We buy equipment for the region's public rehabilitation hospitals and are preparing a tender for a lower limb rehabilitation exoskeleton. It has powered legs that walk a patient who cannot yet stand alone, on a wheeled frame that rolls along and carries the patient's weight. We expect to order about 100 a year.

Patients are 1.50 to 1.90 m tall and weigh up to 100 kg. One therapist fits the machine to each of them without tools, and needs free access to the legs. Hips must bend 95 degrees forward and 15 back, and knees from straight to 100. In a step the knee swings through 60 degrees in 0.6 s. The machine takes the patient from a stool 450 mm high to standing, and back.

A patient may hang with the whole weight, 1,000 N, put it on one foot or on the back support, and lean 500 N on an armrest.

Our doors are 900 mm wide and 2,000 mm high. Please stay under 105 kg, because staff push it along corridors and over sills. It must run for two hours without a mains lead.

IEC 60601-1 applies. In every posture it must stand on a 5 degree slope and take a push of 150 N. Where moving parts close, 25 mm must stay free for fingers (ISO 13854). Patient and therapist each need a stop within reach, and if power fails the patient must come down by hand. Everything is wiped with disinfectant, and padding must come off for washing.

This is a mid-priced product: safety comes first, then price decides the tender. You build medical machines in small series with a few fitters, so we assume there is money for only a few costly tools.

# The design

**Where the feet go**

The walking foot decides the frame. With the knee bent 60 degrees at the longest shank, the ankle trails 500 × sin 60° = 430 mm behind the hip. A column standing on the floor close behind the patient would be kicked at every step. An overhead hoist avoids that, but a 1.90 m patient lifted clear of the floor, plus the hoist, does not pass under 2,000 mm. So I put one column behind the patient, on two steel hoops that hold its underside 526 mm above the floor. The feet pass below, and front and sides stay open for the therapist.

The hoops are 45 × 4 mm tube, 210 mm apart, on two flat rails of 50 × 25 × 3 mm. The hip axis lies 480 mm ahead of the column's middle. Taking 20 kg for both machine legs and 23 kg for the pelvis unit, the standing patient loads the column with 1,200 N × 0.48 m + 230 N × 0.2 m = 620 N m. Level thighs make it about 780 N m. The front hoop then presses each rail with 2.3 kN, which bends the rail to about 125 MPa, just over half the yield of S235.

The castor stems stand 720 mm apart across and 818 mm along. Upright, the centre of mass lies 620 N m / 1,900 N = 330 mm ahead of the column. The front wheels touch the floor at least 622 mm ahead. That leaves about 290 mm under a centre roughly 1 m high, or 16 degrees. With both legs straight and level the centre lies (620 + 2 × 108) N m / 1,900 N = 440 mm ahead, which leaves 182 mm. Rails 120 mm shorter would give more access, but with both legs forward they would leave only 62 mm: about 3 degrees under a centre 1.1 m high, and 80 N at a height of 1.5 m.

**Lifting at walking speed**

The pelvis rises and falls in every step, so the lift has to move at about 100 mm/s. A hospital-bed actuator runs at around a tenth of that. A trapezoidal screw would lock itself, but at 35% efficiency 1,430 N at 100 mm/s takes 410 W. I use a 20 × 10 ball screw, a 400 W motor with a 5:1 gearbox, and a brake. It is rated at 3,000 N, twice the load. The ball nut has a safety nut behind it.

Two size 20 rails sit on an extruded 6063 spine with 8 mm walls. The blocks on each rail stand 100 mm apart, and the screw lifts 73 mm ahead of them. Level thighs therefore put (780 N m - 1,430 N × 0.073 m) / 0.1 m / 2 = 3.4 kN on each. Two 12 mm cheeks carry the pelvis out through brush-lined slots.

Without power, a hand crank goes into the screw from below and turns it through the slipping brake: 1.5 N m × 5 / 0.15 m = 50 N at the handle.

**Fitting 1.50 to 1.90 m**

I take the thigh as 0.245 of stature: 368 to 466 mm. The knee of a 1.90 m patient in shoes is 0.285 × 1,900 + 25 = 566 mm above the insole. The machine's thigh therefore sets from 370 to 490 mm and its shank from 320 to 500 mm, in 10 mm steps. A 32 × 16 mm bar of 7075 slides in each link, and a sprung 6 mm pin drops into its holes. Motors could do this too, but four more drives for a setting made once per patient are weight at the wrong end of the leg. At full length the shank link still holds 60 mm of bar. With 1,000 N on the foot, 74 mm inboard of the bar, the sideways bending alone puts about 70 MPa on the bar.

One hand wheel turns a left- and right-hand screw and sets 320 to 460 mm between the hip plates. Its 2 mm lead locks itself.

**Four equal joints**

The gait of a 100 kg patient asks about 35 N m of the hip, by estimate. Raising a tall patient's thigh to level with the knee bent takes (10 × 0.20 + 6 × 0.47 + 4.7 × 0.1 + 5.4 × 0.47) kg m × 9.81 = 77 N m for a few seconds.

An in-line servo motor with a planetary gearbox is about 200 mm long. Outside a hip plate 230 mm from the middle, a pair would make the machine some 880 mm wide in a 900 mm doorway. A frameless motor on a size 20 strain wave unit ends 324 mm from the middle, cap included. It gives 0.72 N m × 100 × 72% = 51.8 N m, 107 N m at peak, and 2,500 / 100 = 25 rpm, or 150 degrees a second. The unit's crossed roller bearing carries the leg. All four joints share this drive, so hospitals stock one spare. An 8 mm dowel in an arc groove stops each joint at 41 mm radius: 107 N m / 0.041 m = 2.6 kN.

The joints have no holding brakes. At a stop each servo board shorts its motor, and the leg sinks slowly. A helper can then free the patient, who hangs in the harness.

The ankle is passive, 25 degrees each way. A spring lifts the toes, because a motor there would load hip and knee at every step.

**Holding the patient**

A seat sling alone would let a limp patient slide forward. Two groin straps therefore run over it to a horn on each hip plate. Of 1,000 N, I estimate 370 N on each horn and 130 N on each rear tab. With the weight on one foot 135 mm ahead of the hip, somewhat farther than the drive can hold it, the 7075 hip arm is worst where it thins to 12 mm at its lap: 1,000 N × 0.34 m / 3.7 cm³ = 92 MPa in bending. Hanging loads that spot harder, because each horn's strap also pulls inward: 370 N / tan 40° × 0.27 m / 0.72 cm³ = 165 MPa sideways, plus 27 MPa from the weight itself. 7075-T6 yields at about 460 MPa; whether that leaves the factor IEC 60601-1 asks of supports is still to be worked out. All pads, the cuff liners and the padding of belt, shoulder and groin straps hold by hook-and-loop tape and peel off for washing. Sewn on, that padding would come off only with its webbing, which is looped round the back plate.

**Spending few tools**

At 100 a year, links, hip plates, motor housings and the pelvis beam are milled or turned from 6061 and 7075, and the column skins are cut and bent from 5052 sheet. The costly tools go to the spine's extrusion die and four PC-ABS mouldings: hood, pelvis cover, wing cap and console shell. These have 1 degree of draft and few openings that need a slide. The link covers come in four hands and shapes and would double the moulds, so they are sintered in PA12 and painted. Foam pads need only simple moulds. Castors, guides, screws, gear units, motors and buckles are bought.

**Leads, assembly, service**

One 6.6 mm cable brings supply and CAN to each hip, and another runs on to the knee. The first plugs into the rear of the pelvis housing and hangs in a free loop. Inside the column another loop follows the lift. The two hand stops are wired in series, by four thin wires that cross under the pelvis beam.

The base is welded and coated first. Then come spine and lift, electrics, pelvis, covers, the legs, each built up from hip drive to foot before it is bolted to its hip plate, and the harness. The service door opens on battery and boards, and a plugged hole admits the grease gun.

**Check against the brief**

- Stature: met. At the top of the lift the longest leg clears the floor by 15 mm with the foot level. With the toes right up its heel would touch by about 5 mm, so the knee must then stay slightly bent.
- Access to the legs: met. Front and sides are open above the side rails, whose tops lie 177 mm above the floor.
- Fitting without tools: met for leg length, width, harness and the preload of the toe springs. There two knurled nuts lock each other by hand, where a self-locking nut would need a spanner; whether they stay locked in walking is to be tested. Missed for the place of the armrests, which needs a key. They need quick-release pins, and how these carry 500 N on the pad without the grip of four tight screws has to be worked out.
- Joint ranges: met joint by joint, hip 108 and 21 degrees, knee 112 and 2 past straight. With a tall patient's thigh upright, though, the back of the shank meets the front hoop at about 65 degrees of knee bend. More than that needs the hip bent, and the controller must be made to limit the knee accordingly before release.
- Knee swing: 60 degrees at 150 degrees a second takes 0.4 s, leaving 0.2 s to speed up and slow down. To be tested.
- Stool: the sling comes down to 438 mm, so the height is met. With the thighs level their knobs hang 47 mm lower still, 195 mm ahead of the hip axis and 284 to 424 mm apart. The stool must therefore end behind them or fit between them: to be tested.
- Loads: 500 N at the front of an arm pad gives 35 MPa in the armrest bar, whose 6061-T6 yields at about 240 MPa. On the back support, 1,000 N pulls each upper M8 with about 2.4 kN, where a class 8.8 screw takes 21 kN. Both are met by calculation. Harness and foot are to be load-tested. If a lifted foot takes the full weight more than about 100 mm ahead of or behind the hip or knee axis, the drive gives way: missed there. So that nobody drops, the therapist draws the harness straps taut and raises the lift until the insoles show that it carries part of the weight; before that the controller must lift no foot, an interlock that its software still needs. Stronger drives would add mass and cost: does the buyer want them?
- Doors: met, 794 mm wide rolling straight and about 1,630 mm high with the harness raised. Castors turned sideways reach 910 mm, so it must enter straight.
- Mass: my budget was 81 kg and the pieces add up to about 94 kg. That is under 105 kg, to be weighed.
- Two hours: 46.8 V × 6 Ah = 281 Wh allows 140 W on average. To be tested.
- Tipping: met by estimate. Upright and walking it stands on about 15 degrees and takes 340 N at a height of 1.5 m. With both legs straight and level, the 182 mm give over 9 degrees even under a centre 1.1 m high, and 1,900 N × 0.182 m / 1.5 m = 230 N. The long side rails cost some access beside the feet.
- Fingers: 27 mm under the lowered pelvis and 26 mm between thigh and armrest, met there. Missed elsewhere, for example: at the shortest thigh the bar's end passes about 2 mm behind the hip pad's rim, the ankle's stops close fully, and the hip arms come within about 3 mm of the ends of their slots. A guard must cover the bar's end, and bellows the arms' slots. The ankle has no room for bellows: it needs a pin in a groove as its stop, like hip and knee, and a deeper fork that leaves 25 mm free. Every other such gap must be found and closed off.
- Stops: met for the patient and for a therapist at the knees, missed at the feet. The console has two, and each armrest carries one on a lead. A therapist at the legs takes one of these along and the patient keeps the other; with a single one the patient would then have none. The lead is 0.9 m long; from its socket behind the pelvis a tall patient's knee is about 0.8 m away and the ankle 1.2 m, so it must be made longer.
- Lowering by hand: met by calculation, to be tested.
- Washing: met. Pads, cuff liners and the harness's padding all peel off.
- Wiping: resistance to the disinfectant, and what gets in at vents and slots, are to be tested.
- The rest of IEC 60601-1, and rolling over sills: to be tested.
- Price: not costed.

One more limit: a tall, heavy patient's leg held straight and level needs about 108 N m, just over the hip's peak. That exercise has to be done with the knee bent.

I have yet to put the finger guards, the new ankle stops, the longer leads of the hand stops and the armrests' quick-release pins into the model that follows. The guards, ankle stops and leads hold up its release; the pins must be in before delivery.

design.py (build123d, millimetres) builds the pieces and their assembly, and ends with product, the parts list, where each made piece names the folder of its shop programs. Its other words: bodies: what moves as one, the first standing still; joins: how the copies of a body hold; joints: a tree, each at 0 in the pose drawn; stops: copies that meet at the end of a range; loops: pins that close a linkage; couples: gears, screws, belts and cables; rolls: how it runs on the floor; springs: their two ends; order: each copy with the way it comes from, and how far; show: about six seconds of the product at work; along: threaded on before the wire is fixed; slings: cloth or cord fast to two bodies; carries: the load of its use; yearly: how many are made in a year; spec: the ratings, loads, sizes and flows of such a product; drives: what moves each axis; tools: tool points with their payload; harnesses: wires and cables with their ends, holds and runs, cut to length; tolerances: datums, sizes and fits that matter, by piece. Part 1 of 5:

FILE: design.py
"""Lower limb rehabilitation exoskeleton: two powered legs on a lift column and a wheeled frame."""
import math
from contextlib import contextmanager
from functools import cache

from build123d import *

# The wearer faces -x; her left is -y. Paired pieces are drawn for the left side.

# ---- Pose and ranges
POSE = {"left": {"hip": 13, "knee": 12}, "right": {"hip": -2, "knee": 8}}
HIP_FLEX, HIP_EXTEND = 108, 21
KNEE_FLEX, KNEE_EXTEND = 112, 2
TOE_UP, TOE_DOWN = 25, 25
LIFT_DOWN, LIFT_UP = 385, 175  # at the bottom a finger's 25 mm stay free under the pelvis housing; at the top the longest leg clears the floor
WIDTH_TRAVEL = 70  # a side: 320 to 460 between the hip plates
THIGH, THIGH_RANGE = 400, (370, 490)
SHANK, SHANK_RANGE = 330, (320, 500)  # up to a wearer of 1.90 m in shoes
LENGTH_STEP = 10
HIP_X, HIP_Y, HIP_Z = -480, 230, 912

# ---- Base
TRACK = 360  # half
RAIL_W, RAIL_H, TUBE_WALL, HOOP_D, HOOP_WALL = 50, 25, 3, 45, 4
RAIL_X = (-678, 210)
PAD_X, CASTOR_TURN = (-632, 164), -40
# The front castors stand so far ahead that a wearer of 100 kg with both legs straight and level still has over 9 degrees and a push of 230 N.
# The front stems stand ahead of their pads' middle
STEM_X = (-22, 0)
CASTOR_H, WHEEL_D, TRAIL = 138, 100, 32
PAD_T, PAD_FLANGE, SEAT_T = 14, 8, 8
RAIL_TOP = CASTOR_H + PAD_T + RAIL_H
HOOP_X, HOOP_R, SEAT_Z = 105, 100, 518
HOOP_RISE = SEAT_Z - HOOP_D / 2 - RAIL_TOP
COLUMN_Z = SEAT_Z + SEAT_T

# ---- Column; heights from its underside
COL_FRONT, COL_REAR, COL_DOOR, COL_HALF, SKIN = -110, 66.5, 105, 100, 1.5
COL_STEP = (505, 565)  # the deep lower part slopes into the upper one
DOOR_TOP, COL_SEAM, COL_TOP, COL_CORNER, HOOD_WALL, HOOD_LIP, DRAFT = 600, 824, 1010, 8, 3, 6, 1
SLOT_Y, SLOT_W, SLOT_Z = 66, 16, (26, 812)
BRUSH_BACK, BRUSH_L = 6, 750
GRILLE_AT, GRILLE_SIZE, FAN_PITCH = (2, 942), (104, 72), 50
FOOT_T, HEAD_Z, HEAD_T = 16, 780, 12
SPINE_X, SPINE_Y, SPINE_WALL, SPINE_GUSSET = 45, 30, 8, 17  # half sizes
SPINE_LAND, LAND_HALF, RAIL_SEAT_W, SPINE_DOWEL_D = 1.5, 14, 20.05, 5  # raised lands, into which the seats of rails and thrust block are milled
SCREW_X, BALL_LEAD, LIFT_GEAR = -73, 10, 5
THRUST_Z, THRUST_H, THRUST_SEAT, TAIL_SEAT_D, TAIL_FLOAT = 678, 28, 28.5, 32.02, 1
LIFT_RAIL_Z, LIFT_RAIL_L, RAIL_PITCH = 18, 760, 60
LIFT_BLOCK_Z, LIFT_BLOCK_STEEL = (-35, 65), 50.5  # from the middle of the pelvis; the HGH20CA's body between its plastic end caps
CHEEK_Y, CHEEK_T, CHEEK_NECK, CHEEK_TOP = 60, 12, 60, LIFT_BLOCK_Z[1] + 40
BRIDGE_Z, BRIDGE_T, SHIM_T = -45, 30, 0.5
CRANK_D, CRANK_HEX, CRANK_ARM, CRANK_LEG, CRANK_Z = 10, 8, 150, 90, 175
GREASE_AT, GREASE_D = (-40, 200), 40
TRAY_T, TRAY_Z, TRAY_HALF, STANDOFF_H = 2, (60, 490), 78, 8
BATTERY_SIZE, BATTERY_Z, BATTERY_STRAP_W, BATTERY_FOAM = (42, 130, 140), 165, 64, 2  # 3 mm foam, squeezed by a third
CLINCH_HOLE, BUFFER_H, BLOCK_THREAD, SPOT_FACE = 5.4, 30, 6, 1
MAIN_BOARD, MAIN_Z = (136, 120), 342
SERVO_BOARD, LIFT_SERVO_Z, BOARD_T = (52, 120), 435, 1.6
MOUNT_Z, MOUNT_T = (575, 765), 20
RESISTOR_SIZE, RESISTOR_FOOT, RESISTOR_Z = (15, 29, 50), 2.5, 535
TRUNK_Y, TRUNK_FIXED_Z = 86, 395
INLET_Y, INLET_Z, PANEL_HOLE = 35, 52, 22.3  # IEC 60947-5-1 hole for 22 mm controls

# ---- Console; origin in the middle of its face toward the column
CONSOLE_Z, CONSOLE_SIZE, CONSOLE_PLATE_T, CONSOLE_WALL = 719, (76, 316, 178), 6, 3
SCREEN_BODY, SCREEN_BEZEL, STOP_Y = (196, 122), (224, 150), 133
HANDLE_D, HANDLE_SPAN, HANDLE_OUT, HANDLE_R, HANDLE_X = 16, 110, 81, 24, 28
HANDLE_Y, BRACKET_LEGS, BRACKET_MITRE = CONSOLE_SIZE[1] / 2 - 5, (50, 40), 15
CONSOLE_VENT_X, CONSOLE_VENT_Z = 49, range(-9, 46, 18)
CONSOLE_LEAD = (50, -45)

# ---- Pelvis; origin in the middle of the beam's front face
BEAM_X, PELVIS_Z = -134, 1018
PELVIS_FRONT, PELVIS_SEAM, PELVIS_REAR, PELVIS_HALF, PELVIS_HIGH, COVER_WALL = -51, 86, 112, 295, 80, 2.5
WING_HALF = (PELVIS_HALF - COL_HALF - 4) / 2
ARM_Y, ARM_T, ARM_H, ARM_END, ARM_LAP = 243, 22, 50, -196, 72
BEAM_T, BEAM_HALF, BEAM_HIGH = 20, 282, 62
WIDTH_RAIL_Y, WIDTH_RAIL_L, WIDTH_RAIL_Z, WIDTH_RAIL_PITCH, WIDTH_RAIL_SINK, WIDTH_LEAD = 190, 180, 48, 30, 4, 2
SLIDE_Y, SLIDE_W, SLIDE_HIGH, SLIDE_X, SLIDE_T, ARM_SEAT = 225, 70, 71, -24, 18, 3
ARM_ROOT = SLIDE_X - SLIDE_T + ARM_SEAT
LEAD_X, NUT_Y, SUPPORT_Y, SUPPORT_T, LEAD_END = -12, 210, SLIDE_Y + SLIDE_W / 2, 20, 290.5  # the hand wheel runs clear of its support
SUPPORT_H, SUPPORT_L, WIDTH_STOP_L = 30, 50, 46
WIDTH_STOP = (SLIDE_W / 2 + WIDTH_TRAVEL + WIDTH_STOP_L / 2 - SLIDE_Y, -20)
BACK_ARM_AT, BACK_X, BACK_T = (40, 35), -178, 6
SOCKET_Y, SHELF_Y, SHELF_Z, SHELF_FACE = 140, 185, -31, PELVIS_REAR - COVER_WALL
HAND_SOCKET_Y = 2 * SHELF_Y - SOCKET_Y
TAB_X, TAB_T, TAB_LEGS = -180, 8, (30, 42)
TAB_Y = ARM_Y + ARM_T / 2 + TAB_T

# ---- Armrest; in the hip's frame: x rearward, y up, z outward from the hip plate's inner face
ARM_RISE = PELVIS_Z - HIP_Z
# With the hip on its stop pin a finger's 25 mm (ISO 13854) stay free between thigh and armrest:
# for that the bar ends inside the saddle and the grip tube lies above it
BAR, BAR_X, BAR_PITCH, SPACER_T = 25, (-74, 130), 20, 25
SADDLE_X, SADDLE_WALL, SADDLE_TOP, SADDLE_NOSE = (-127, -7), 8, 46, 8
ARM_PAD_X, ARM_PAD_W, ARM_PAD_H, ARM_PAD_LIP = (-162, 2), 96, 46, 5
GRIP_TUBE_D, GRIP_IN, GRIP_RISE, GRIP_BEND_X, GRIP_R, GRIP_ANGLE, GRIP_L = 20, 70, 32, -158, 40, 75, 108
HAND_STOP_D, HAND_STOP_L, HAND_STOP_AT, HAND_STOP_RISE, TOOL_CLIP_T = 28, 120, (-44, 30), 17.5, 0.5  # on each armrest

# ---- Legs; each joint's frame: x rearward, y up the link, z outward along the axis
PLATE_T, DISC_R = 12, 50
HORN_AT, HORN_HALF, HORN_SWING = (-62, 140), 12, 15  # the hip plate's horn, from which the front of the sling hangs
LINK_Z, LINK_FACE, LINK_HALF, STEM_Y, PLAY = 13, 29, 33, -66, 0.1
THIGH_LINK, SHANK_LINK, END_CAP_T, LID_T = 247, 224, 8, 4
COVER_R, NECK_HALF, BLEND_R, COVER_TOP, NECK_Y, NECK_TOP, COVER_EDGE, CAP_D = 60, 34, 35, 92, -96, 77, 9, 94
END_TOP = {THIGH_LINK: NECK_TOP, SHANK_LINK: 63}  # the shank cover tapers toward the ankle
SLIDER_HALF, SLIDER_T, SLIDER_CLEAR = 16, 16, 58
SLIDER_BACK, SLIDER_MID = PLATE_T - SLIDER_T, PLATE_T - SLIDER_T / 2
LINK_BACK = SLIDER_BACK - PLAY
LID_FACE = LINK_BACK - LID_T
HIP_PAD_GAP = 2  # from the thigh slider's end, which swings behind the pad's rim at the shortest setting
HIP_PAD_STEP = HIP_PAD_GAP - SLIDER_BACK
KNOB_BACK, END_BACK = 52, 13  # from the link's end
# The shank link runs on below its cover as a nose, which still holds 60 mm of the slider at the longest setting
NOSE_END, NOSE_HALF, NOSE_FACE, NOSE_STOP, SHANK_SLIDER_TOP = 294, 28, 18, 268, 266
PLUNGER_SEAT, PLUNGER_PIN, PLUNGER_STROKE, PLUNGER_NECK, KNOB_D = LINK_HALF - SLIDER_HALF, 7, 8, {"Thigh": 89, "Shank": 8}, {"Thigh": 44, "Shank": 25}
KNOB_Y = {"Thigh": THIGH_LINK - KNOB_BACK, "Shank": 254}  # under the joint
LAMP_AT, LAMP_SIZE, LENS_T = (16, -130), (8, 48), 1
BAND_Y, BAND_W = (-124, KNOB_BACK - THIGH_LINK), 38
GEAR_RATIO, GEAR_D, GEAR_BODY_D, GEAR_SPIGOT_D, PILOT_D = 100, 93, 70, 72, 14  # size 20 strain wave unit
GEAR_FLANGE, GEAR_TOP, HOUSING_TOP, MOTOR_TOP, ENCODER_Z = 40, 48, 76, 80, 86
STATOR_D, ROTOR_BORE, STACK_Z, END_TURNS, GLUE_GAP = 69, 30, (57.5, 70.5), 3.5, 0.02
ROTOR_BEARING_Z, WAVE_GAP, HUB_Z, KEY_Z, KEY_W, KEY_FLOOR, ENCODER_D, ROD_BORE = (49.5, 72.5), 1, 34, (36, 46), 5, 5.1, 62, 6.03
ROTOR_SEAT_R, FLOATING_SEAT_R, JOURNAL_R = 11.998, 12.008, 7.501  # bearing 6802: K7, G7 and j5
# The wave generator's thrust reverses when the joint brakes: a light spiral ring for a 24 mm bore shuts the lower bearing in
BORE_RING_Z, BORE_RING_T, BORE_RING_WALL, RING_GROOVE_R, RING_PLAY = ROTOR_BEARING_Z[0] + 5, 0.65, 1.9, 12.4, 0.05
RING_GROOVE_Z = (BORE_RING_Z - RING_PLAY, BORE_RING_Z + BORE_RING_T + RING_PLAY)
CHANNEL_R, CHANNEL_Z = (17.5, STATOR_D / 2 + GLUE_GAP - 1), (53.5, 56.4)  # room for the end turns, round the bearing's boss
STOP_R, STOP_D, STOP_SEAT_D, OVERRUN = 41, 8, 7.98, 2  # dowel ISO 8734 8 m6, pressed in
SERVO_Y, GLAND_Y, GLAND_Z, ANGLE_T, ANGLE_LEGS = -136, -62, 56, 4, (20, 40)
GLAND_X = LINK_HALF - 2

# ---- Ankle and foot; origin on the ankle's axis
FORK_HALF, FORK_GAP, FORK_FLOOR, FORK_DROP, ANKLE_D = 20, 9.1, 16, 70, 14
EAR, SWIVEL_AT, STRUT_Z = (34, -8), (50, 128), FORK_HALF + 8.2  # the swivel stands behind the shank cover
# The toe spring gives 3.5 N m with the toes right up and 5.9 N m level; its nuts, run down to the eye, take 1.0 to 1.2 N m off that
EYE_TOP, SWIVEL_FLAT, SPRING_D, SPRING_WIRE, SPRING_COILS, SPRING_FREE = 20, 5, 16, 2.2, 25, 134
ROD_D, ROD_L, ROD_IN, PRELOAD_SET, PRELOAD_NUT_H, SEAT_WASHER_T = 8, 150, 8, 9.2, 6, 1.6
FOOT_PLATE_T, SOLE_T, INSOLE_T, HEEL, TOE, FOOT_SIDES = 8, 4, 3, 65, -178, (-21, -127)
FOOT_STRAP_X, INSTEP = -45, 135


def grid(us, vs):
    return [(u, v) for u in us for v in vs]


def both(v):
    return (-v, v)


def polar(r, angle, at=(0, 0)):
    return (at[0] + r * math.cos(math.radians(angle)), at[1] + r * math.sin(math.radians(angle)))


def ring(d, count, start=0, at=(0, 0)):
    return [polar(d / 2, start + 360 * k / count, at) for k in range(count)]


def shifted(spots, du, dv):
    return [(u + du, v + dv) for u, v in spots]


def rail_holes(length, pitch):
    count = math.ceil(length / pitch)
    return [pitch * (k - (count - 1) / 2) for k in range(count)]


def laced(path, side, tail, curl=0, tip=5):
    """Leads a strap's end round its buckle's lock bar, to the left (1) or right (-1), and back: straight for tail, curl degrees round its last corner, and on for tip."""
    at = Vector(*path[-1])
    way = (at - Vector(*path[-2][:2])).normalized()
    top, r = at + way.rotate(Axis.Z, 90 * side) * LACE_RISE, path[-2][2] + WEBBING if curl else 0
    reach = r * math.tan(math.radians(curl / 2))
    bend = top - way * (tail + reach)
    end = bend - way.rotate(Axis.Z, side * curl) * (reach + tip)
    return path[:-1] + [(at.X, at.Y, LACE_R), (top.X, top.Y, LACE_R)] + [(bend.X, bend.Y, r)] * bool(curl) + [(end.X, end.Y)]


# ---- Hole patterns
CLIP_REACH, CLIP_RISE = 11, 5  # from a cable clip's screw to its cable
SPINE_BOLTS, SPINE_DOWELS = grid(both(35), both(20)), [(-24, -25), (24, 25)]
LIFT_RAIL_MID = LIFT_RAIL_Z + LIFT_RAIL_L / 2
LIFT_BLOCK_BOLTS = grid(both(16), both(18))
CHEEK_BLOCK_BOLTS = [p for z in LIFT_BLOCK_Z for p in shifted(LIFT_BLOCK_BOLTS, 0, z)]
THRUST_BOLTS = grid(both(23.5), (7, 21))
THRUST_LID_BOLTS = grid(both(19), both(13))
GEARBOX_BOLTS = ring(52, 4, 45)
BALL_NUT_BOLTS = [polar(23.5, a) for a in (45, 90, 135, 225, 270, 315)]  # DIN 69051 flange
BRIDGE_BOLTS = both(15)
CHEEK_BOLTS = (-48, -16, 16, 48)
CHEEK_CLIP, BEAM_CLIP, SPINE_CLIPS = (-42, 12), (13, -108), grid([34], (510, 670))
BUFFERS, TOP_BUFFERS = grid([-36], both(SLOT_Y)), grid([0], both(SLOT_Y))  # the lower ones stand ahead of the lift blocks
SKIRT_SCREWS = grid((-70, 40), [FOOT_T / 2])
PANEL_SCREW_Y, COVER_SCREW_Y, HEAD_SCREW_Z = both(44), 83, HEAD_Z + HEAD_T / 2
PILLARS = grid(both(14), [0])
DOOR_LOW, DOOR_HIGH = grid(both(80), [FOOT_T / 2]), grid(both(20), [588])
TRAY_SCREWS = grid(both(23), (270, 480))
STRAP_SCREWS = grid(both(40), (BATTERY_Z - 86, BATTERY_Z + 86))
TRAY_NUTS = STRAP_SCREWS + grid(both(TRUNK_Y - CLIP_REACH), [TRUNK_FIXED_Z])
MAIN_HOLES, SERVO_HOLES, ENCODER_HOLES = grid((-63, 0, 63), both(55)), grid(both(22), both(56)), grid(both(26), [0])
TRAY_POSTS = shifted(MAIN_HOLES, 0, MAIN_Z) + [(v, u + LIFT_SERVO_Z) for u, v in SERVO_HOLES]
RESISTOR_SCREWS = [(side * 10.7, side * 19.85) for side in both(1)]
INLET_SCREWS, CRANK_CLIPS = grid([76], both(62)), grid(both(40), [CRANK_Z])
MOUNT_SCREWS, CONSOLE_BOLTS = grid([0], (620, 720)), grid(both(22), both(32))
SHELL_SCREWS, SCREEN_SCREWS = grid(both(122), both(66)), grid(both(105), both(55))
FAN_SCREWS = grid(both(FAN_PITCH / 2), both(FAN_PITCH / 2))
WIDTH_BLOCK_BOLTS = grid(both(16), both(16))
ARM_BOLTS, NUT_BOLTS, SUPPORT_BOLTS = both(14), both(11), both(16)
WIDTH_STOP_BOLTS = shifted(grid(SUPPORT_BOLTS, [0]), *WIDTH_STOP)
LAP_BOLTS, LAP_DOWELS, DOWEL_D, DOWEL_DEPTH = grid((-160, -138), both(12)), grid((-186, -134), [0]), 8, 9
LAP_FACE, DOWEL_POSITION = ARM_Y - HIP_Y - PLATE_T, 0.02
TAB_SCREWS = grid((TAB_X - 8, TAB_X + 8), [-ARM_Y - 5])
SHELF_SCREWS = grid(both(40), [-15])
PELVIS_SCREWS, WING_SCREWS = grid(both(88), both(45)), grid([0], both(14))
BRACKET_BOLTS = grid((14, 36), both(32))
BAR_HOLES = [118 - BAR_PITCH * k for k in range(7)]
BAR_BOLTS, SADDLE_BOLTS, GRIP_PINS, ARM_TRAY_BOLTS = BAR_HOLES[:2] + BAR_HOLES[4:6], (-62, -22), (-112, -72), grid((-95, -30), both(15))
HAND_STOP_CLIPS = grid((-102, -58), [HAND_STOP_AT[1]])
CASE_BOLTS, OUTPUT_BOLTS = ring(82, 6), ring(32, 8)
NOSE_SCREWS = grid(both(22), (-240, 8 - NOSE_END))
FORK_BOLTS = grid(both(22), both(11))
FOOT_STRAP_SCREWS = grid([FOOT_STRAP_X], (FOOT_SIDES[0] - 16, FOOT_SIDES[1] + 16))

# ---- Boards: where their sockets stand, and their pins
SERVO_PLUGS = {"J1": (0, -7.5), "J2": (0, -48), "J3": (0, 49), "J4": (-16.5, -14), "J5": (-16.5, -46)}
MAIN_PLUGS = {"J1": (-45, -52), "J2": (-42, 48), "J3": (-14, 48), "J4": (42, 48), "J5": (48, -22), "J6": (58, 5), "J7": (58, -7), "J8": (36, -53), "J9": (51, -53),
              "J10": (60, 33), "J11": (12, 48)}
ENCODER_PLUG_Y = -25
BUS_PINS, PHASES = ("+48V", "GND", "CANH", "CANL"), ("U", "V", "W")
ENCODER_PINS, SOLE_PINS = ("+5V", "GND", "SCK", "MISO", "CS_ROTOR", "CS_JOINT", "MOSI"), ("+3V3", "HEEL", "TOE")
CONSOLE_PINS, BRAKE_PINS, FAN_PINS = ("CTRL", "GND", "TX", "RX", "HAND", "SAFE", "HAND_B", "SAFE_B"), ("SAFE", "BRAKE"), ("CTRL", "FAN")
HAND_PINS, RESISTOR_PINS = ("CTRL", "HAND", "CTRL", "HAND_B"), ("DUMP", "CHOPPED")

# ---- Centre lines of bent strips and straps: corners as (u, v, radius)
COVER_PATH = [(COL_DOOR, SKIN / 2 - COL_HALF), (COL_FRONT + SKIN / 2, SKIN / 2 - COL_HALF, COL_CORNER - SKIN / 2), (COL_FRONT + SKIN / 2, -SLOT_Y - SLOT_W / 2)]
DOOR_PATH = [(COL_DOOR - SKIN / 2, 0), (COL_DOOR - SKIN / 2, COL_STEP[0], 4.75), (COL_REAR - SKIN / 2, COL_STEP[1], 4.75), (COL_REAR - SKIN / 2, DOOR_TOP)]
BATTERY_PATH = [(1, -94), (1, -71.6, 3), *((BATTERY_SIZE[0] + BATTERY_FOAM + 1, z, 3) for z in both(71.6)), (1, 71.6, 3), (1, 94)]
INLET_PATH = [(66, FOOT_T + 1), (101, FOOT_T + 1, 3), (101, 74)]
SHELF_PATH = [(BEAM_T + 1.5, 0), (BEAM_T + 1.5, SHELF_Z + 1.5, 5.5), (PELVIS_REAR - COVER_WALL - 1.5, SHELF_Z + 1.5, 5.5), (PELVIS_REAR - COVER_WALL - 1.5, 22)]
PADDING, WEBBING, BOW_T, BOW_R, NARROW_STRAP_W, STRAP_W, WIDE_STRAP_W = 5, 2, 6, 48, 25, 38, 50
MID, PLY = PADDING / 2, WEBBING + 0.2  # PLY: from a strap to its own end, where that is sewn back on it
LACE_AT, LACE_RISE, LACE_R, PADDING_END = 15, 7, 3, 12.5  # from the middle of a buckle to where its straps turn back, and to where the padding ends
BUCKLE_END, BUCKLE_H, BUCKLE_FLOOR, BUCKLE_SCREW = 28, 9.5, 4, 24
# Both bows pass in front of the leg and are open toward the other one, so that only cloth lies between the knees and behind them
THIGH_BOW_Y, THIGH_BOW_W, THIGH_BOW_BOLTS = 87, 50, grid((-10, 2), both(13))
CUFF_X, CUFF_HALF, CUFF_SIDE = (-94, 56), 68, SLIDER_BACK - BOW_T - WEBBING
CUFF_MID, LOOP_MID, CUFF_BUCKLE_Z, SHIN_BUCKLE_Z = CUFF_SIDE - CUFF_HALF, -60, -88, -83
CUFF_RIVETS = shifted(grid((-38, -23), both(14)), 0, THIGH_BOW_Y)
THIGH_BOW_PATH = [(SLIDER_HALF, SLIDER_BACK - BOW_T / 2), (CUFF_X[0] - BOW_T / 2, SLIDER_BACK - BOW_T / 2, BOW_R + BOW_T / 2), (CUFF_X[0] - BOW_T / 2, -96)]


def cuff_path(inset):
    (front, rear), half, r = (CUFF_X[0] + inset, CUFF_X[1] - inset), CUFF_HALF - inset, BOW_R - inset
    return [(front, CUFF_MID + 2), (front, CUFF_MID + half, r), (rear, CUFF_MID + half, r), (rear, CUFF_MID - half, r), (front, CUFF_MID - half, r), (front, CUFF_MID - 2)]


THIGH_CUFF_PATH, CUFF_LINER_PATH = cuff_path(WEBBING / 2), cuff_path(WEBBING + MID)
CUFF_STRAP_X = CUFF_X[0] - BOW_T - WEBBING / 2
CUFF_STRAP_PATH = laced([(CUFF_X[0] + BOW_R, CUFF_SIDE + 1), *cuff_path(-1)[2:4], (CUFF_STRAP_X, CUFF_MID - CUFF_HALF - 1, 40), (CUFF_STRAP_X, CUFF_BUCKLE_Z - LACE_AT)], 1, 7, 90, 50)
THIGH_CUFF_Y, THIGH_PAD_T, THIGH_PAD_Y, THIGH_LOOP_Y = (24, 114), 20, -165, -208
THIGH_LOOP_PATH = [(-98, LOOP_MID + 2), (-98, -MID, 50), (72, -MID, 52), (72, MID - 120, 52), (-98, MID - 120, 50), (-98, LOOP_MID - 2)]
LOOP_BAND_PATH = [polar(35, 30, (-101.5, -21.6)), (-101.5, -21.6, 53.5), (-101.5, -121, 53.5), (75.5, -121, 55.5), (75.5, LOOP_MID)]
SHIN_Y, SHIN_BOW_W, SHIN_BOW_X, CALF_SLOT_X, SHIN_PAD_RISE = -109, 70, (-85, 50), (35, 41), 18
SHIN_VENT_Y, SHIN_VENT_Z = 26, (-94, -60)
SHIN_BOW_PATH = [(SHIN_BOW_X[1], -BOW_T / 2), (SHIN_BOW_X[0], -BOW_T / 2, BOW_R + BOW_T / 2), (SHIN_BOW_X[0], -100)]
SHIN_PAD_PATH = [(32, -BOW_T - MID), (MID - 82, -BOW_T - MID, BOW_R - MID), (MID - 82, MID - 130, BOW_R - MID), (-28, MID - 130)]
CALF_PATH = laced([(51 - PLY, -85), (51 - PLY, -28, 10), (40, -10, 10), (40, 1.5, LACE_R), (51, 1.5, LACE_R), (51, -131, 44), (-89, -131, 28), (-89, SHIN_BUCKLE_Z - LACE_AT)], 1, 6, 90, 70)
FOOT_STRAP_PATH = laced([(-24, 1), (-52, 1, 4), (-52, INSTEP, 32), (-LACE_AT, INSTEP)], 1, 8, 80)
HEEL_PATH = [(FOOT_STRAP_X - 15, -50), (HEEL, -50, 45), (HEEL, 50, 45), (FOOT_STRAP_X - 15, 50)]
# The harness; x from the back plate's front face, z from the middle of the pelvis
BELT_Z, BELT_W, BELT_R, CHEST_X, CHEST_Z, STRAP_LEAN, STRAP_ROOT_Y = 30, 104, 105, -172, 268, 8, 134
BELT_PATH = [(MID - 240, -PADDING_END), (MID - 240, MID - 150, BELT_R - MID), (-MID, MID - 150, 92), (-MID, 150 - MID, 92), (MID - 240, 150 - MID, BELT_R - MID), (MID - 240, PADDING_END)]
CHEST_STRAP_PATH = laced([(-1, 120), (-1, LACE_AT)], -1, 55)
# The padding only lines the webbing, to which hook-and-loop tape holds it. Each strap ends in a sewn loop round a bar of the back plate, whose edges are rounded.
WAIST_BAR, SIDE_BAR, SHOULDER_BAR, BACK_TOP, STRAP_SLOT, BACK_EDGE = (116, 128), (102, 112), 346, 365, 6, 2
WAIST_SLANT, SIDE_SLANT, SHOULDER_TOP, SHOULDER_BUCKLE_Z = 30, 15, 430, 205


def run_back(at, slant, axis, to):
    """Where a strap that runs forward from at, slant degrees off the x axis, reaches a value of x (0) or of the other coordinate (1)."""
    way = polar(1, 180 - slant)
    return polar((to - at[axis]) / way[axis], 180 - slant, at)


def round_bar(first, second):
    return [(BACK_T + 1, first, LACE_R), (BACK_T + 1, second, LACE_R)]


WAIST_BEND, SIDE_BEND = (-6, 1 - WAIST_BAR[0]), (-8, SIDE_BAR[0] - 1)
WAIST_PLY, SIDE_PLY = polar(PLY, WAIST_SLANT - 90, WAIST_BEND), polar(PLY, 90 - SIDE_SLANT, SIDE_BEND)
WAIST_STRAP_PATH = laced([(-105, -151 - PLY), (*run_back(WAIST_PLY, -WAIST_SLANT, 1, -151 - PLY), 95.5 + PLY), (*run_back(WAIST_PLY, -WAIST_SLANT, 1, -WAIST_BAR[1] - 1), 10),
                          *round_bar(-WAIST_BAR[1] - 1, WAIST_BEND[1]), (*WAIST_BEND, 10), (*run_back(WAIST_BEND, -WAIST_SLANT, 1, -151), 95.5), (-241, -151, BELT_R + 1), (-241, -LACE_AT)], 1, 30, 70)
# Both tails at the shoulder buckle are long enough for shoulders 435 to 575 above the hip
SHOULDER_PATH = [(-WEBBING - MID, SHOULDER_BAR - 12), (-WEBBING - MID, SHOULDER_TOP, 36.5), (CHEST_X + MID, SHOULDER_TOP, 100), (CHEST_X + MID, SHOULDER_BUCKLE_Z - BUCKLE_END)]
SHOULDER_CROWN = SHOULDER_TOP + MID + 1
SHOULDER_WEBBING_PATH = laced([(-48, SHOULDER_CROWN + PLY), (PLY - 1, SHOULDER_CROWN + PLY, 40 + PLY), (PLY - 1, BACK_TOP + 22, 6), (BACK_T + 1, BACK_TOP + 9, 6), (BACK_T + 1, SHOULDER_BAR - 1, LACE_R),
                               (-1, SHOULDER_BAR - 1, LACE_R), (-1, SHOULDER_CROWN, 40), (CHEST_X - 1, SHOULDER_CROWN, 103.5), (CHEST_X - 1, SHOULDER_BUCKLE_Z + LACE_AT)], -1, 108, 45)
SIDE_STRAP_PATH = laced([run_back(SIDE_PLY, SIDE_SLANT, 0, -90), (*run_back(SIDE_PLY, SIDE_SLANT, 1, SIDE_BAR[1] + 1), 10), *round_bar(SIDE_BAR[1] + 1, SIDE_BEND[1]), (*SIDE_BEND, 10),
                         (*run_back(SIDE_BEND, SIDE_SLANT, 0, CHEST_X - 1), 40), (CHEST_X - 1, SHOULDER_BUCKLE_Z - LACE_AT)], 1, 90)
# The seat sling hangs across on two buckles, from a hanger under each hip arm, and reaches forward under the sit bones; y and z of the pelvis
SLING_Z, SLING_FRONT, SLING_SLANT, SLING_BUCKLE_AT = -194, -156, 55, 80
CLAMP_T, CLAMP_R, CLAMP_Z, SLING_SCREWS = 8, 2, (-36, -18), grid(both(13), [-27])
HANGER_BEND, HANGER_TOP = (TAB_T + WEBBING / 2 - TAB_Y, -70), CLAMP_Z[1] - ARM_H / 2 + WEBBING / 2
HANGER_INNER = HANGER_BEND[0] + CLAMP_T + WEBBING


def on_sling(along, inward=0):
    return polar(inward, 90 - SLING_SLANT, polar(along, -SLING_SLANT, HANGER_BEND))


HANGER_PATH = laced([on_sling(60, PLY), (HANGER_INNER, on_sling(14.3, PLY)[1], 10), (HANGER_INNER, HANGER_TOP, LACE_R), (HANGER_BEND[0], HANGER_TOP, LACE_R), (*HANGER_BEND, 10),
                     on_sling(SLING_BUCKLE_AT - LACE_AT)], -1, 45)
SLING_HALF = laced([(0, SLING_Z), (*on_sling((HANGER_BEND[1] - SLING_Z) / math.sin(math.radians(SLING_SLANT))), 25), on_sling(SLING_BUCKLE_AT + LACE_AT)], 1, 80)[1:]
SLING_PATH = SLING_HALF[::-1] + [(-y, *rest) for y, *rest in SLING_HALF]
# Two groin straps run from the back plate over the sling, to which they are sewn, and up in front of it, where a tie joins them. From there a hanger
# rises to the horn of each hip plate, so that the wearer sits between four points: of 1000 N, 370 go to each horn and 130 to each tab.
GROIN_Y, GROIN_SLOT_Z, GROIN_Z, GROIN_R, GROIN_SLANT = 50, -35, SLING_Z + WEBBING, 40, 40
HORN_X, HORN_PIVOT = HIP_X + HORN_AT[0] - (BEAM_X + BACK_X - BACK_T), (-HIP_Y - PLATE_T / 2, HORN_AT[1] - ARM_RISE)
GROIN_REACH = (-GROIN_Y - HORN_PIVOT[0]) / math.cos(math.radians(GROIN_SLANT))
GROIN_FRONT, GROIN_TIE_Z = HORN_X + 2.5 * WEBBING, polar(GROIN_REACH, -GROIN_SLANT, HORN_PIVOT)[1]
GROIN_PATH = [(PLY - 1, -130), (PLY - 1, -72, 10), (BACK_T + 1, -56, 10), (BACK_T + 1, GROIN_SLOT_Z + 1, LACE_R), (-1, GROIN_SLOT_Z + 1, LACE_R), (-1, GROIN_Z, 60),
              (GROIN_FRONT, GROIN_Z, GROIN_R), (GROIN_FRONT, GROIN_TIE_Z + 35)]
GROIN_PAD_PATH = [(-65, GROIN_Z + 1 + MID), (GROIN_FRONT + 1 + MID, GROIN_Z + 1 + MID, GROIN_R - 1 - MID), (GROIN_FRONT + 1 + MID, GROIN_TIE_Z + 40)]
GROIN_HANGER_PATH = laced([(BUCKLE_SCREW - GROIN_REACH - 25, -1), (-LACE_AT, -1)], 1, 90)  # from the middle of its buckle


# ======== Features. Each works on the part being built, along "x", "y" or "z"; u and v are the other two axes, in the order x, y, z.

ADD, CUT, KEEP = Mode.ADD, Mode.SUBTRACT, Mode.INTERSECT


def level(axis, a, b):
    """The sketch plane from which an extrusion fills a to b."""
    return {"x": Plane.YZ.offset(min(a, b)), "y": Plane.XZ.offset(-max(a, b)), "z": Plane.XY.offset(min(a, b))}[axis]


def corner(before, at, after):
    """Start, middle and end of the arc that rounds a corner, and its turn in degrees (left is positive)."""
    a, p, b = (Vector(*q[:2]) for q in (before, at, after))
    coming, going, r = (p - a).normalized(), (b - p).normalized(), at[2] if len(at) > 2 else 0
    turn = math.atan2(coming.cross(going).Z, coming.dot(going))
    reach = r * math.tan(abs(turn) / 2)
    middle = p + (going - coming).normalized() * (r / math.cos(turn / 2) - r) if r else p
    return p - coming * reach, middle, p + going * reach, math.degrees(turn)


def outline(points):
    """The face inside corners (u, v) or (u, v, radius)."""
    arcs = [corner(points[k - 1], p, points[(k + 1) % len(points)]) for k, p in enumerate(points)]
    edges = []
    for last, (start, middle, end, _) in zip(arcs[-1:] + arcs, arcs):
        if (start - last[2]).length > 1e-6:
            edges.append(Edge.make_line(last[2], start))
        if (end - start).length > 1e-6:
            edges.append(Edge.make_three_point_arc(start, middle, end))
    return Face(Wire(edges))


def rectangle(us, vs, r=0):
    return [(us[0], vs[0], r), (us[1], vs[0], r), (us[1], vs[1], r), (us[0], vs[1], r)]


def prism(shape, a, b, axis="z", mode=ADD, taper=0):
    with BuildSketch(level(axis, a, b)) as sketch:
        add(outline(shape) if isinstance(shape, list) else shape)
    extrude(sketch.sketch, abs(b - a), taper=taper, mode=mode)


def block(xs, ys, zs, r=0, mode=ADD):
    prism(rectangle(xs, ys, r), *zs, mode=mode)


def boss(d, a, b, spots=((0, 0),), axis="z", mode=ADD):
    with BuildSketch(level(axis, a, b)) as sketch:
        with Locations(*spots):
            Circle(d / 2)
    extrude(sketch.sketch, abs(b - a), mode=mode)


def holes(d, a, b, spots=((0, 0),), axis="z"):
    boss(d, a, b, spots, axis, CUT)


def countersinks(size, face, inward, spots, axis="z"):
    """Seats for ISO 10642 heads; inward is +1 or -1 along the axis."""
    r = 1.12 * size + 0.1
    for u, v in spots:
        at, way = {"x": ((face, u, v), (inward, 0, 0)), "y": ((u, face, v), (0, inward, 0)), "z": ((u, v, face), (0, 0, inward))}[axis]
        add(Solid.make_cone(r, 1, r - 1, Plane(at, z_dir=way)), mode=CUT)


def screw_wells(floor, mouth, spots, inset):
    """Tapered wells along x in a moulded skin."""
    depth = abs(mouth - floor)
    for spot in spots:
        add(Solid.make_cone(5 + inset, 5 + inset + depth / 55, depth, Plane((floor, *spot), z_dir=(mouth - floor, 0, 0))), mode=CUT)


def turned(profile, mode=ADD):
    """Revolves corners (radius, z) about z."""
    with BuildSketch(Plane.XZ) as sketch:
        add(outline(profile))
    revolve(sketch.sketch, Axis.Z, mode=mode)


def strip(path, thickness, a, b, axis="z"):
    """A bent strip on its centre line, from a to b wide."""
    sides = {1: [], -1: []}
    for k, p in enumerate(path):
        turn = corner(path[k - 1], p, path[k + 1])[3] if 0 < k < len(path) - 1 else 0
        heading = (Vector(*path[max(k, 1)][:2]) - Vector(*path[max(k, 1) - 1][:2])).normalized()
        across = heading.rotate(Axis.Z, 90 + turn / 2) * (thickness / 2 / math.cos(math.radians(turn / 2)))
        for side, points in sides.items():
            points.append((p[0] + side * across.X, p[1] + side * across.Y, p[2] - side * math.copysign(thickness / 2, turn) if turn else 0))
    prism(sides[1] + sides[-1][::-1], a, b, axis)


def angle_section(legs=ANGLE_LEGS, t=ANGLE_T):
    flat, upright = legs
    return [(0, 0), (0, upright), (-t, upright), (-t, t), (-flat, t), (-flat, 0)]


def hexagon(flats):
    return ring(flats / math.cos(math.pi / 6), 6)


def make_sleeve(bore, outside, length):
    with BuildPart() as part:
        boss(outside, 0, length)
        holes(bore, 0, length)
    return part.part


def make_strap(path, thickness, width, axis, hole=None):
    with BuildPart() as part:
        strip(path, thickness, *both(width / 2), axis)
        if hole:
            holes(*hole)
    return part.part


def make_pillow(points, thickness):
    """A moulded foam pad with a flat back."""
    with BuildPart() as part:
        prism(points, 0, thickness, taper=3)
        fillet(part.edges().group_by(Axis.Z)[-1], 0.7 * thickness)
    return part.part


def other_hand(piece, plane=Plane.YZ):
    with BuildPart() as part:
        add(piece)
        mirror(about=plane, mode=Mode.REPLACE)
    return part.part


# ======== Base

def rail_section(inset):
    return rectangle(both(RAIL_W / 2 - inset), both(RAIL_H / 2 - inset), max(TUBE_WALL + 1 - inset, 0))


def make_base_rail():
    with BuildPart() as part:
        prism(rail_section(0), *RAIL_X, "x")
        prism(rail_section(TUBE_WALL), *RAIL_X, "x", CUT)
        holes(14, -RAIL_H / 2, 0, [(x + ahead, 0) for x, ahead in zip(PAD_X, STEM_X)])  # room for the castors' stems
        holes(6, 0, RAIL_H / 2, grid(both(HOOP_X), [0]))  # vents of the hoops
    return part.part


def make_hoop():
    with BuildPart() as part:
        with BuildLine(Plane.YZ) as path:
            FilletPolyline((-TRACK, 0), (-TRACK, HOOP_RISE), (TRACK, HOOP_RISE), (TRACK, 0), radius=HOOP_R)
        with BuildSketch(), Locations((0, -TRACK)):
            Circle(HOOP_D / 2)
            Circle(HOOP_D / 2 - HOOP_WALL, mode=CUT)
        sweep(path=path.line)
    return part.part


def make_castor_pad():
    with BuildPart() as part:
        block(both(47), both(28), (0, PAD_FLANGE), 5)
        block(both(42), both(16), (PAD_FLANGE, PAD_T), 4)
        holes(12, 0, PAD_T, grid(STEM_X, [0]))  # M12 castor stem, front or rear
    return part.part


def make_column_seat():
    with BuildPart() as part:
        block((COL_FRONT - 12, COL_DOOR + 12), both(COL_HALF + 12), (0, SEAT_T), 10)
        holes(11, 0, SEAT_T, SPINE_BOLTS)
        holes(16, 0, SEAT_T, [(SCREW_X, 0)])  # way in for the lowering crank
    return part.part


def make_tube_plug():
    with BuildPart() as part:
        prism(rail_section(0), 0, 3, "x")
        prism(rail_section(TUBE_WALL), -12, 0, "x")
        prism(rail_section(TUBE_WALL + 2), -12, 0, "x", CUT)
    return part.part


def make_castor_stem():
    with BuildPart() as part:
        turned([(0, 76), (9, 76), (9, 82), (7, 82), (7, 117), (25, 117), (27, CASTOR_H, 2), (6, CASTOR_H), (6, CASTOR_H + 15), (0, CASTOR_H + 15)])
    return part.part


def make_castor_body():
    with BuildPart() as part:
        prism([(-24, 108), (-24, 45, 30), (TRAIL - 12, 14, 25), (TRAIL + 40, 32, 25), (TRAIL + 44, 88, 25), (18, 108)], -15, 15, "y")
        turned([(0, 72), (15, 72), (17, 96), (25, 104), (25, 116.95, 3), (0, 116.95)])
        prism([(TRAIL + 20, 88), (TRAIL + 62, 94), (TRAIL + 62, 100), (TRAIL + 20, 96)], -13, 13, "y")  # brake pedal
        turned([(0, 75.9), (9.05, 75.9), (9.05, 82.1), (7.05, 82.1), (7.05, 117), (0, 117)], CUT)
        holes(10.1, -15, 15, [(TRAIL, WHEEL_D / 2)], "y")
    return part.part


def make_castor_wheels():
    with BuildPart() as part:
        half = [(5, 15.1), (12, 15.1), (12, 18), (WHEEL_D / 2, 18, 3), (WHEEL_D / 2, 37, 7), (39, 37), (38, 35), (0, 38)]
        turned([(p[0], -p[1], *p[2:]) for p in half[::-1]] + half)
    return part.part


# ======== Column and lift

def column_inside(rear):
    return rectangle((COL_FRONT + SKIN, rear - SKIN), both(COL_HALF - SKIN), COL_CORNER)


def make_column_foot():
    with BuildPart() as part:
        prism(column_inside(COL_DOOR), 0, FOOT_T)
        for x, y in grid(((-92, -48), (22, 64)), both(62)):
            block(x, (y - 22, y + 22), (4, FOOT_T), 10, CUT)
        block((54, 96), both(34), (4, FOOT_T), 10, CUT)
        holes(11, 0, FOOT_T, SPINE_BOLTS)
        holes(SPINE_DOWEL_D, 0, FOOT_T, SPINE_DOWELS)
        holes(TAIL_SEAT_D, FOOT_T - 9 - TAIL_FLOAT, FOOT_T, [(SCREW_X, 0)])  # bearing 6002, free to slide in G7
        holes(24, 0, FOOT_T, [(SCREW_X, 0)])
        holes(6, 0, FOOT_T, BUFFERS)
        holes(4, 0, FOOT_T, INLET_SCREWS)
        for side in both(1):
            holes(4, side * COL_HALF, side * (COL_HALF - 13), SKIRT_SCREWS, "y")
        holes(4, COL_DOOR - 13, COL_DOOR, DOOR_LOW, "x")
        holes(4, COL_FRONT, COL_FRONT + 13, grid(PANEL_SCREW_Y, [FOOT_T / 2]), "x")
    return part.part


def spine_outline():
    half = [(SPINE_X, SPINE_Y), (LAND_HALF, SPINE_Y), (LAND_HALF, SPINE_Y + SPINE_LAND), (-LAND_HALF, SPINE_Y + SPINE_LAND), (-LAND_HALF, SPINE_Y), (-SPINE_X - SPINE_LAND, SPINE_Y)]
    return half + [(x, -y) for x, y in half[::-1]]


def spine_void():
    x, y, g = SPINE_X - SPINE_WALL, SPINE_Y - SPINE_WALL, SPINE_GUSSET
    return [(x, y - g), (x - g, y), (g - x, y), (-x, y - g), (-x, g - y), (g - x, -y), (x - g, -y), (x, g - y)]


# Each limit sensor sees a lift block's steel body 8 mm before the travel ends, and the lift creeps from there
LIMIT_X, LIMIT_SIDE, LIMIT_EARLY, LIMIT_SCREWS = 33, 18, 8, (18, 28)
LIMIT_Z = [PELVIS_Z - COLUMN_Z + z + way * (travel + LIFT_BLOCK_STEEL / 2 - LIMIT_EARLY) for z, travel, way in zip(LIFT_BLOCK_Z, (LIFT_DOWN, LIFT_UP), both(1))]


def make_spine():
    with BuildPart() as part:
        prism(spine_outline(), FOOT_T, HEAD_Z)
        prism(spine_void(), FOOT_T, HEAD_Z, mode=CUT)
        for side in both(1):
            block(both(RAIL_SEAT_W / 2), (side * SPINE_Y, side * COL_HALF), (FOOT_T, HEAD_Z), mode=CUT)
        block((COL_FRONT, -SPINE_X), both(SPINE_Y), (THRUST_Z, THRUST_Z + THRUST_SEAT), mode=CUT)  # its lower flank carries the thrust block
        holes(SPINE_DOWEL_D, FOOT_T, FOOT_T + 9, SPINE_DOWELS)
        holes(SPINE_DOWEL_D, HEAD_Z - 9, HEAD_Z, SPINE_DOWELS)
        holes(10, FOOT_T, FOOT_T + 28, SPINE_BOLTS)
        holes(10, HEAD_Z - 23, HEAD_Z, SPINE_BOLTS)
        holes(5, *both(SPINE_Y), [(0, LIFT_RAIL_MID + z) for z in rail_holes(LIFT_RAIL_L, RAIL_PITCH)], "y")
        holes(6, -SPINE_X, 19 - SPINE_X, shifted(THRUST_BOLTS, 0, THRUST_Z), "x")
        holes(6, SPINE_X - 18, SPINE_X, shifted(CONSOLE_BOLTS, 0, CONSOLE_Z) + MOUNT_SCREWS, "x")
        holes(4, SPINE_X - 12, SPINE_X, TRAY_SCREWS, "x")
        for side in both(1):
            holes(4, side * SPINE_Y, side * (SPINE_Y - 8), SPINE_CLIPS, "y")
        holes(3, SPINE_Y - 10, SPINE_Y, [(LIMIT_X, z + way * k) for z, way in zip(LIMIT_Z, (1, -1)) for k in LIMIT_SCREWS], "y")
        holes(3, SPINE_X - SPINE_WALL, SPINE_X, shifted(RESISTOR_SCREWS, 0, RESISTOR_Z), "x")
    return part.part


def make_head_plate():
    with BuildPart() as part:
        prism(column_inside(COL_REAR), 0, HEAD_T)
        for y in both(62):
            block((16, 48), (y - 24, y + 24), (0, HEAD_T), 10, CUT)  # air and leads
            block((-90, -18), (y - 20, y + 20), (0, HEAD_T), 10, CUT)
        holes(11, 0, HEAD_T, SPINE_BOLTS)
        holes(SPINE_DOWEL_D, 0, HEAD_T, SPINE_DOWELS)
        holes(40, 0, HEAD_T, [(SCREW_X, 0)])  # pilot of the 60 mm gearbox
        holes(5.5, 0, HEAD_T, shifted(GEARBOX_BOLTS, SCREW_X, 0))
        holes(4, COL_FRONT, COL_FRONT + 13, grid(PANEL_SCREW_Y + both(COVER_SCREW_Y), [HEAD_T / 2]), "x")
        holes(6.6, 0, HEAD_T, PILLARS)
    return part.part


def make_thrust_block():
    with BuildPart() as part:
        block(both(-SPINE_X - SCREW_X), both(SPINE_Y), (0, THRUST_H), 1)
        holes(35, THRUST_H - 22, THRUST_H)  # two bearings 7202
        holes(29, 0, THRUST_H)
        holes(6.6, *both(SPINE_X), THRUST_BOLTS, "x")
        holes(4, THRUST_H - 12, THRUST_H, THRUST_LID_BOLTS)
    return part.part


def make_thrust_lid():
    with BuildPart() as part:
        block(both(26), both(24), (0, 4), 5)
        holes(30, 0, 4)
        holes(4.5, 0, 4, THRUST_LID_BOLTS)
    return part.part


def make_nut_bridge():
    with BuildPart() as part:
        block(both(24.5), both(CHEEK_Y - SHIM_T), (0, BRIDGE_T), 2)
        holes(36.2, 0, BRIDGE_T)
        holes(6, 0, 20, BALL_NUT_BOLTS)
        for side in both(1):
            holes(8, side * CHEEK_Y, side * (CHEEK_Y - 24), grid(BRIDGE_BOLTS, [BRIDGE_T / 2]), "y")
    return part.part


def make_cheek():
    with BuildPart() as part:
        front, faces = BEAM_X + BEAM_T, both(CHEEK_T / 2)
        prism([(front, -CHEEK_NECK), (24, -CHEEK_NECK, 6), (24, CHEEK_TOP, 6), (-24, CHEEK_TOP, 6), (-56, CHEEK_NECK, 20), (front, CHEEK_NECK)], *faces, "y")
        prism(rectangle((-20, 10), (LIFT_BLOCK_Z[0] + 34, LIFT_BLOCK_Z[1] - 34), 12), *faces, "y", CUT)
        holes(5.5, *faces, CHEEK_BLOCK_BOLTS, "y")
        for side in both(1):
            holes(10, side * CHEEK_T / 2, side * (CHEEK_T / 2 - SPOT_FACE), CHEEK_BLOCK_BOLTS, "y")
        holes(9, *faces, [(SCREW_X + x, BRIDGE_Z + BRIDGE_T / 2) for x in BRIDGE_BOLTS], "y")
        holes(4, *faces, [CHEEK_CLIP], "y")
        holes(6, front, front + 20, grid([0], CHEEK_BOLTS), "x")
    return part.part


def make_guide_rail(width, height, length, pitch, screw, seat):
    """A profile rail along y, on z = 0."""
    with BuildPart() as part:
        w = width / 2
        half = [(w, 0), (w, 0.4 * height), (w - 2, 0.5 * height), (w - 2, 0.65 * height), (w, 0.75 * height), (w, height)]
        prism(half + [(-x, z) for x, z in half[::-1]], *both(length / 2), "y")
        holes(screw + 0.6, 0, height, grid([0], rail_holes(length, pitch)))
        holes(1.9 * screw, seat, height, grid([0], rail_holes(length, pitch)))
    return part.part

def make_guide_block(size, steel, under, rail_width, rail_height, screw, bolts):
    with BuildPart() as part:
        w, h = rail_width / 2 + 0.03, rail_height
        block(both(size[0] / 2), both(steel / 2), (under, size[2]))
        block(both(size[0] / 2 - 0.5), both(size[1] / 2), (under, size[2] - 0.5))  # end caps and seals
        half = [(w, 0), (w, 0.42 * h), (w - 1.8, 0.51 * h), (w - 1.8, 0.64 * h), (w, 0.74 * h), (w, h + 0.05)]
        prism(half + [(-x, z) for x, z in half[::-1]], *both(size[1] / 2), "y", CUT)
        holes(screw, size[2] - BLOCK_THREAD, size[2], bolts)
    return part.part


COUPLING_Z = (734, 774)


def make_ball_screw():
    with BuildPart() as part:
        shoulder = THRUST_Z + THRUST_H - 22
        turned([(0, 7), (7.5, 7), (7.5, FOOT_T + 1), (10, FOOT_T + 1), (10, shoulder), (7.5, shoulder), (7.5, shoulder + 38),
                (6, shoulder + 38), (6, COUPLING_Z[0] + 18), (0, COUPLING_Z[0] + 18)])
        prism(screw_key_outline(), 3.5, 6, "x", CUT)
        prism(hexagon(CRANK_HEX + 0.1), 7, 17, mode=CUT)  # for the lowering crank
    return part.part


def screw_key_outline():
    return rectangle(both(2), (COUPLING_Z[0] + 2, COUPLING_Z[0] + 16), 2)


def make_screw_key():
    with BuildPart() as part:
        prism(screw_key_outline(), 3.5, 7.5, "x")
    return part.part


def make_lowering_crank():
    """Without power it goes into the ball screw's tail from below, and winds the wearer down through the slipping brake: 50 N, 10 mm a turn."""
    with BuildPart() as part:
        half = CRANK_ARM / 2
        with BuildLine(Plane.YZ) as path:
            FilletPolyline((-half, -CRANK_LEG), (-half, 0), (half, 0), (half, CRANK_LEG), radius=15)
        with BuildSketch(Plane.XY.offset(-CRANK_LEG)), Locations((0, -half)):
            Circle(CRANK_D / 2)
        sweep(path=path.line)
        prism(shifted(hexagon(CRANK_HEX), 0, half), CRANK_LEG, CRANK_LEG + 12)
    return part.part


def make_crank_clip():
    """On z = 0; the crank lies along x."""
    with BuildPart() as part:
        half = [(6.5, 15), (4.3, 11.85, 0.8), (5.15, 10.3, 5.15), (5.15, 0.25, 0.8)]
        strip(half + [(-y, *rest) for y, *rest in half[::-1]], 0.5, -6, 6, "x")
        holes(4.2, 0, 0.5)
    return part.part


def make_ball_nut():
    with BuildPart() as part:
        boss(58, -10, 0)
        block(both(22), both(30), (-10, 0), mode=KEEP)
        boss(36, 0, 41)
        boss(35, -30, -10)  # safety nut: its solid thread takes the load if the balls are lost
        holes(20.06, -30, 41)
        holes(6.6, -10, 0, BALL_NUT_BOLTS)
    return part.part


def make_lock_nut():
    with BuildPart() as part:
        turned([(7.5, 0), (10.5, 0), (10.5, 5), (12.5, 5), (12.5, 13), (7.5, 13)])
    return part.part


def make_coupling():
    with BuildPart() as part:
        turned([(6, 0), (16, 0), (16, 14), (14, 14), (14, 26), (16, 26), (16, 40), (7, 40), (7, 20), (6, 20)])
        block((0, 7.8), both(2), (0, 20), mode=CUT)  # DIN 6885 keyways
        block((0, 9.3), both(2.5), (20, 40), mode=CUT)
    return part.part


def make_lift_motor():
    with BuildPart() as part:
        boss(39.97, -3, 0)
        boss(60, 0, 46)
        block(both(30), both(30), (46, 180), 7)
        boss(56, 180, 208)
        holes(14.1, -3, 40)
        holes(5, 0, 10, GEARBOX_BOLTS)
    return part.part


def make_lift_motor_shaft():
    with BuildPart() as part:
        boss(14, -35, 39.9)
        prism(rectangle(both(2.5), (-33, -8), 2.5), 4, 9, "x")
    return part.part


def make_buffer():
    with BuildPart() as part:
        turned([(0, -12), (3, -12), (3, 0), (10, 0), (10, BUFFER_H, 3), (0, BUFFER_H)])
    return part.part


def make_limit_switch():
    """It senses sideways, at z = 0."""
    with BuildPart() as part:
        block(both(LIMIT_SIDE / 2), (0, LIMIT_SIDE), (-LIMIT_SIDE / 2, LIMIT_SCREWS[1] + 5), 1)
        holes(3.4, 0, LIMIT_SIDE, grid([0], LIMIT_SCREWS), "y")
    return part.part


def make_brake_resistor():
    """On x = 0; the spine is its heat sink."""
    with BuildPart() as part:
        high, wide, long = RESISTOR_SIZE
        block((0, RESISTOR_FOOT), both(wide / 2), both(long / 2))
        prism([(0, -7), (high, -7, 4), (high, 7, 4), (0, 7)], *both(long / 2))
        holes(3.2, 0, RESISTOR_FOOT, RESISTOR_SCREWS, "x")
    return part.part
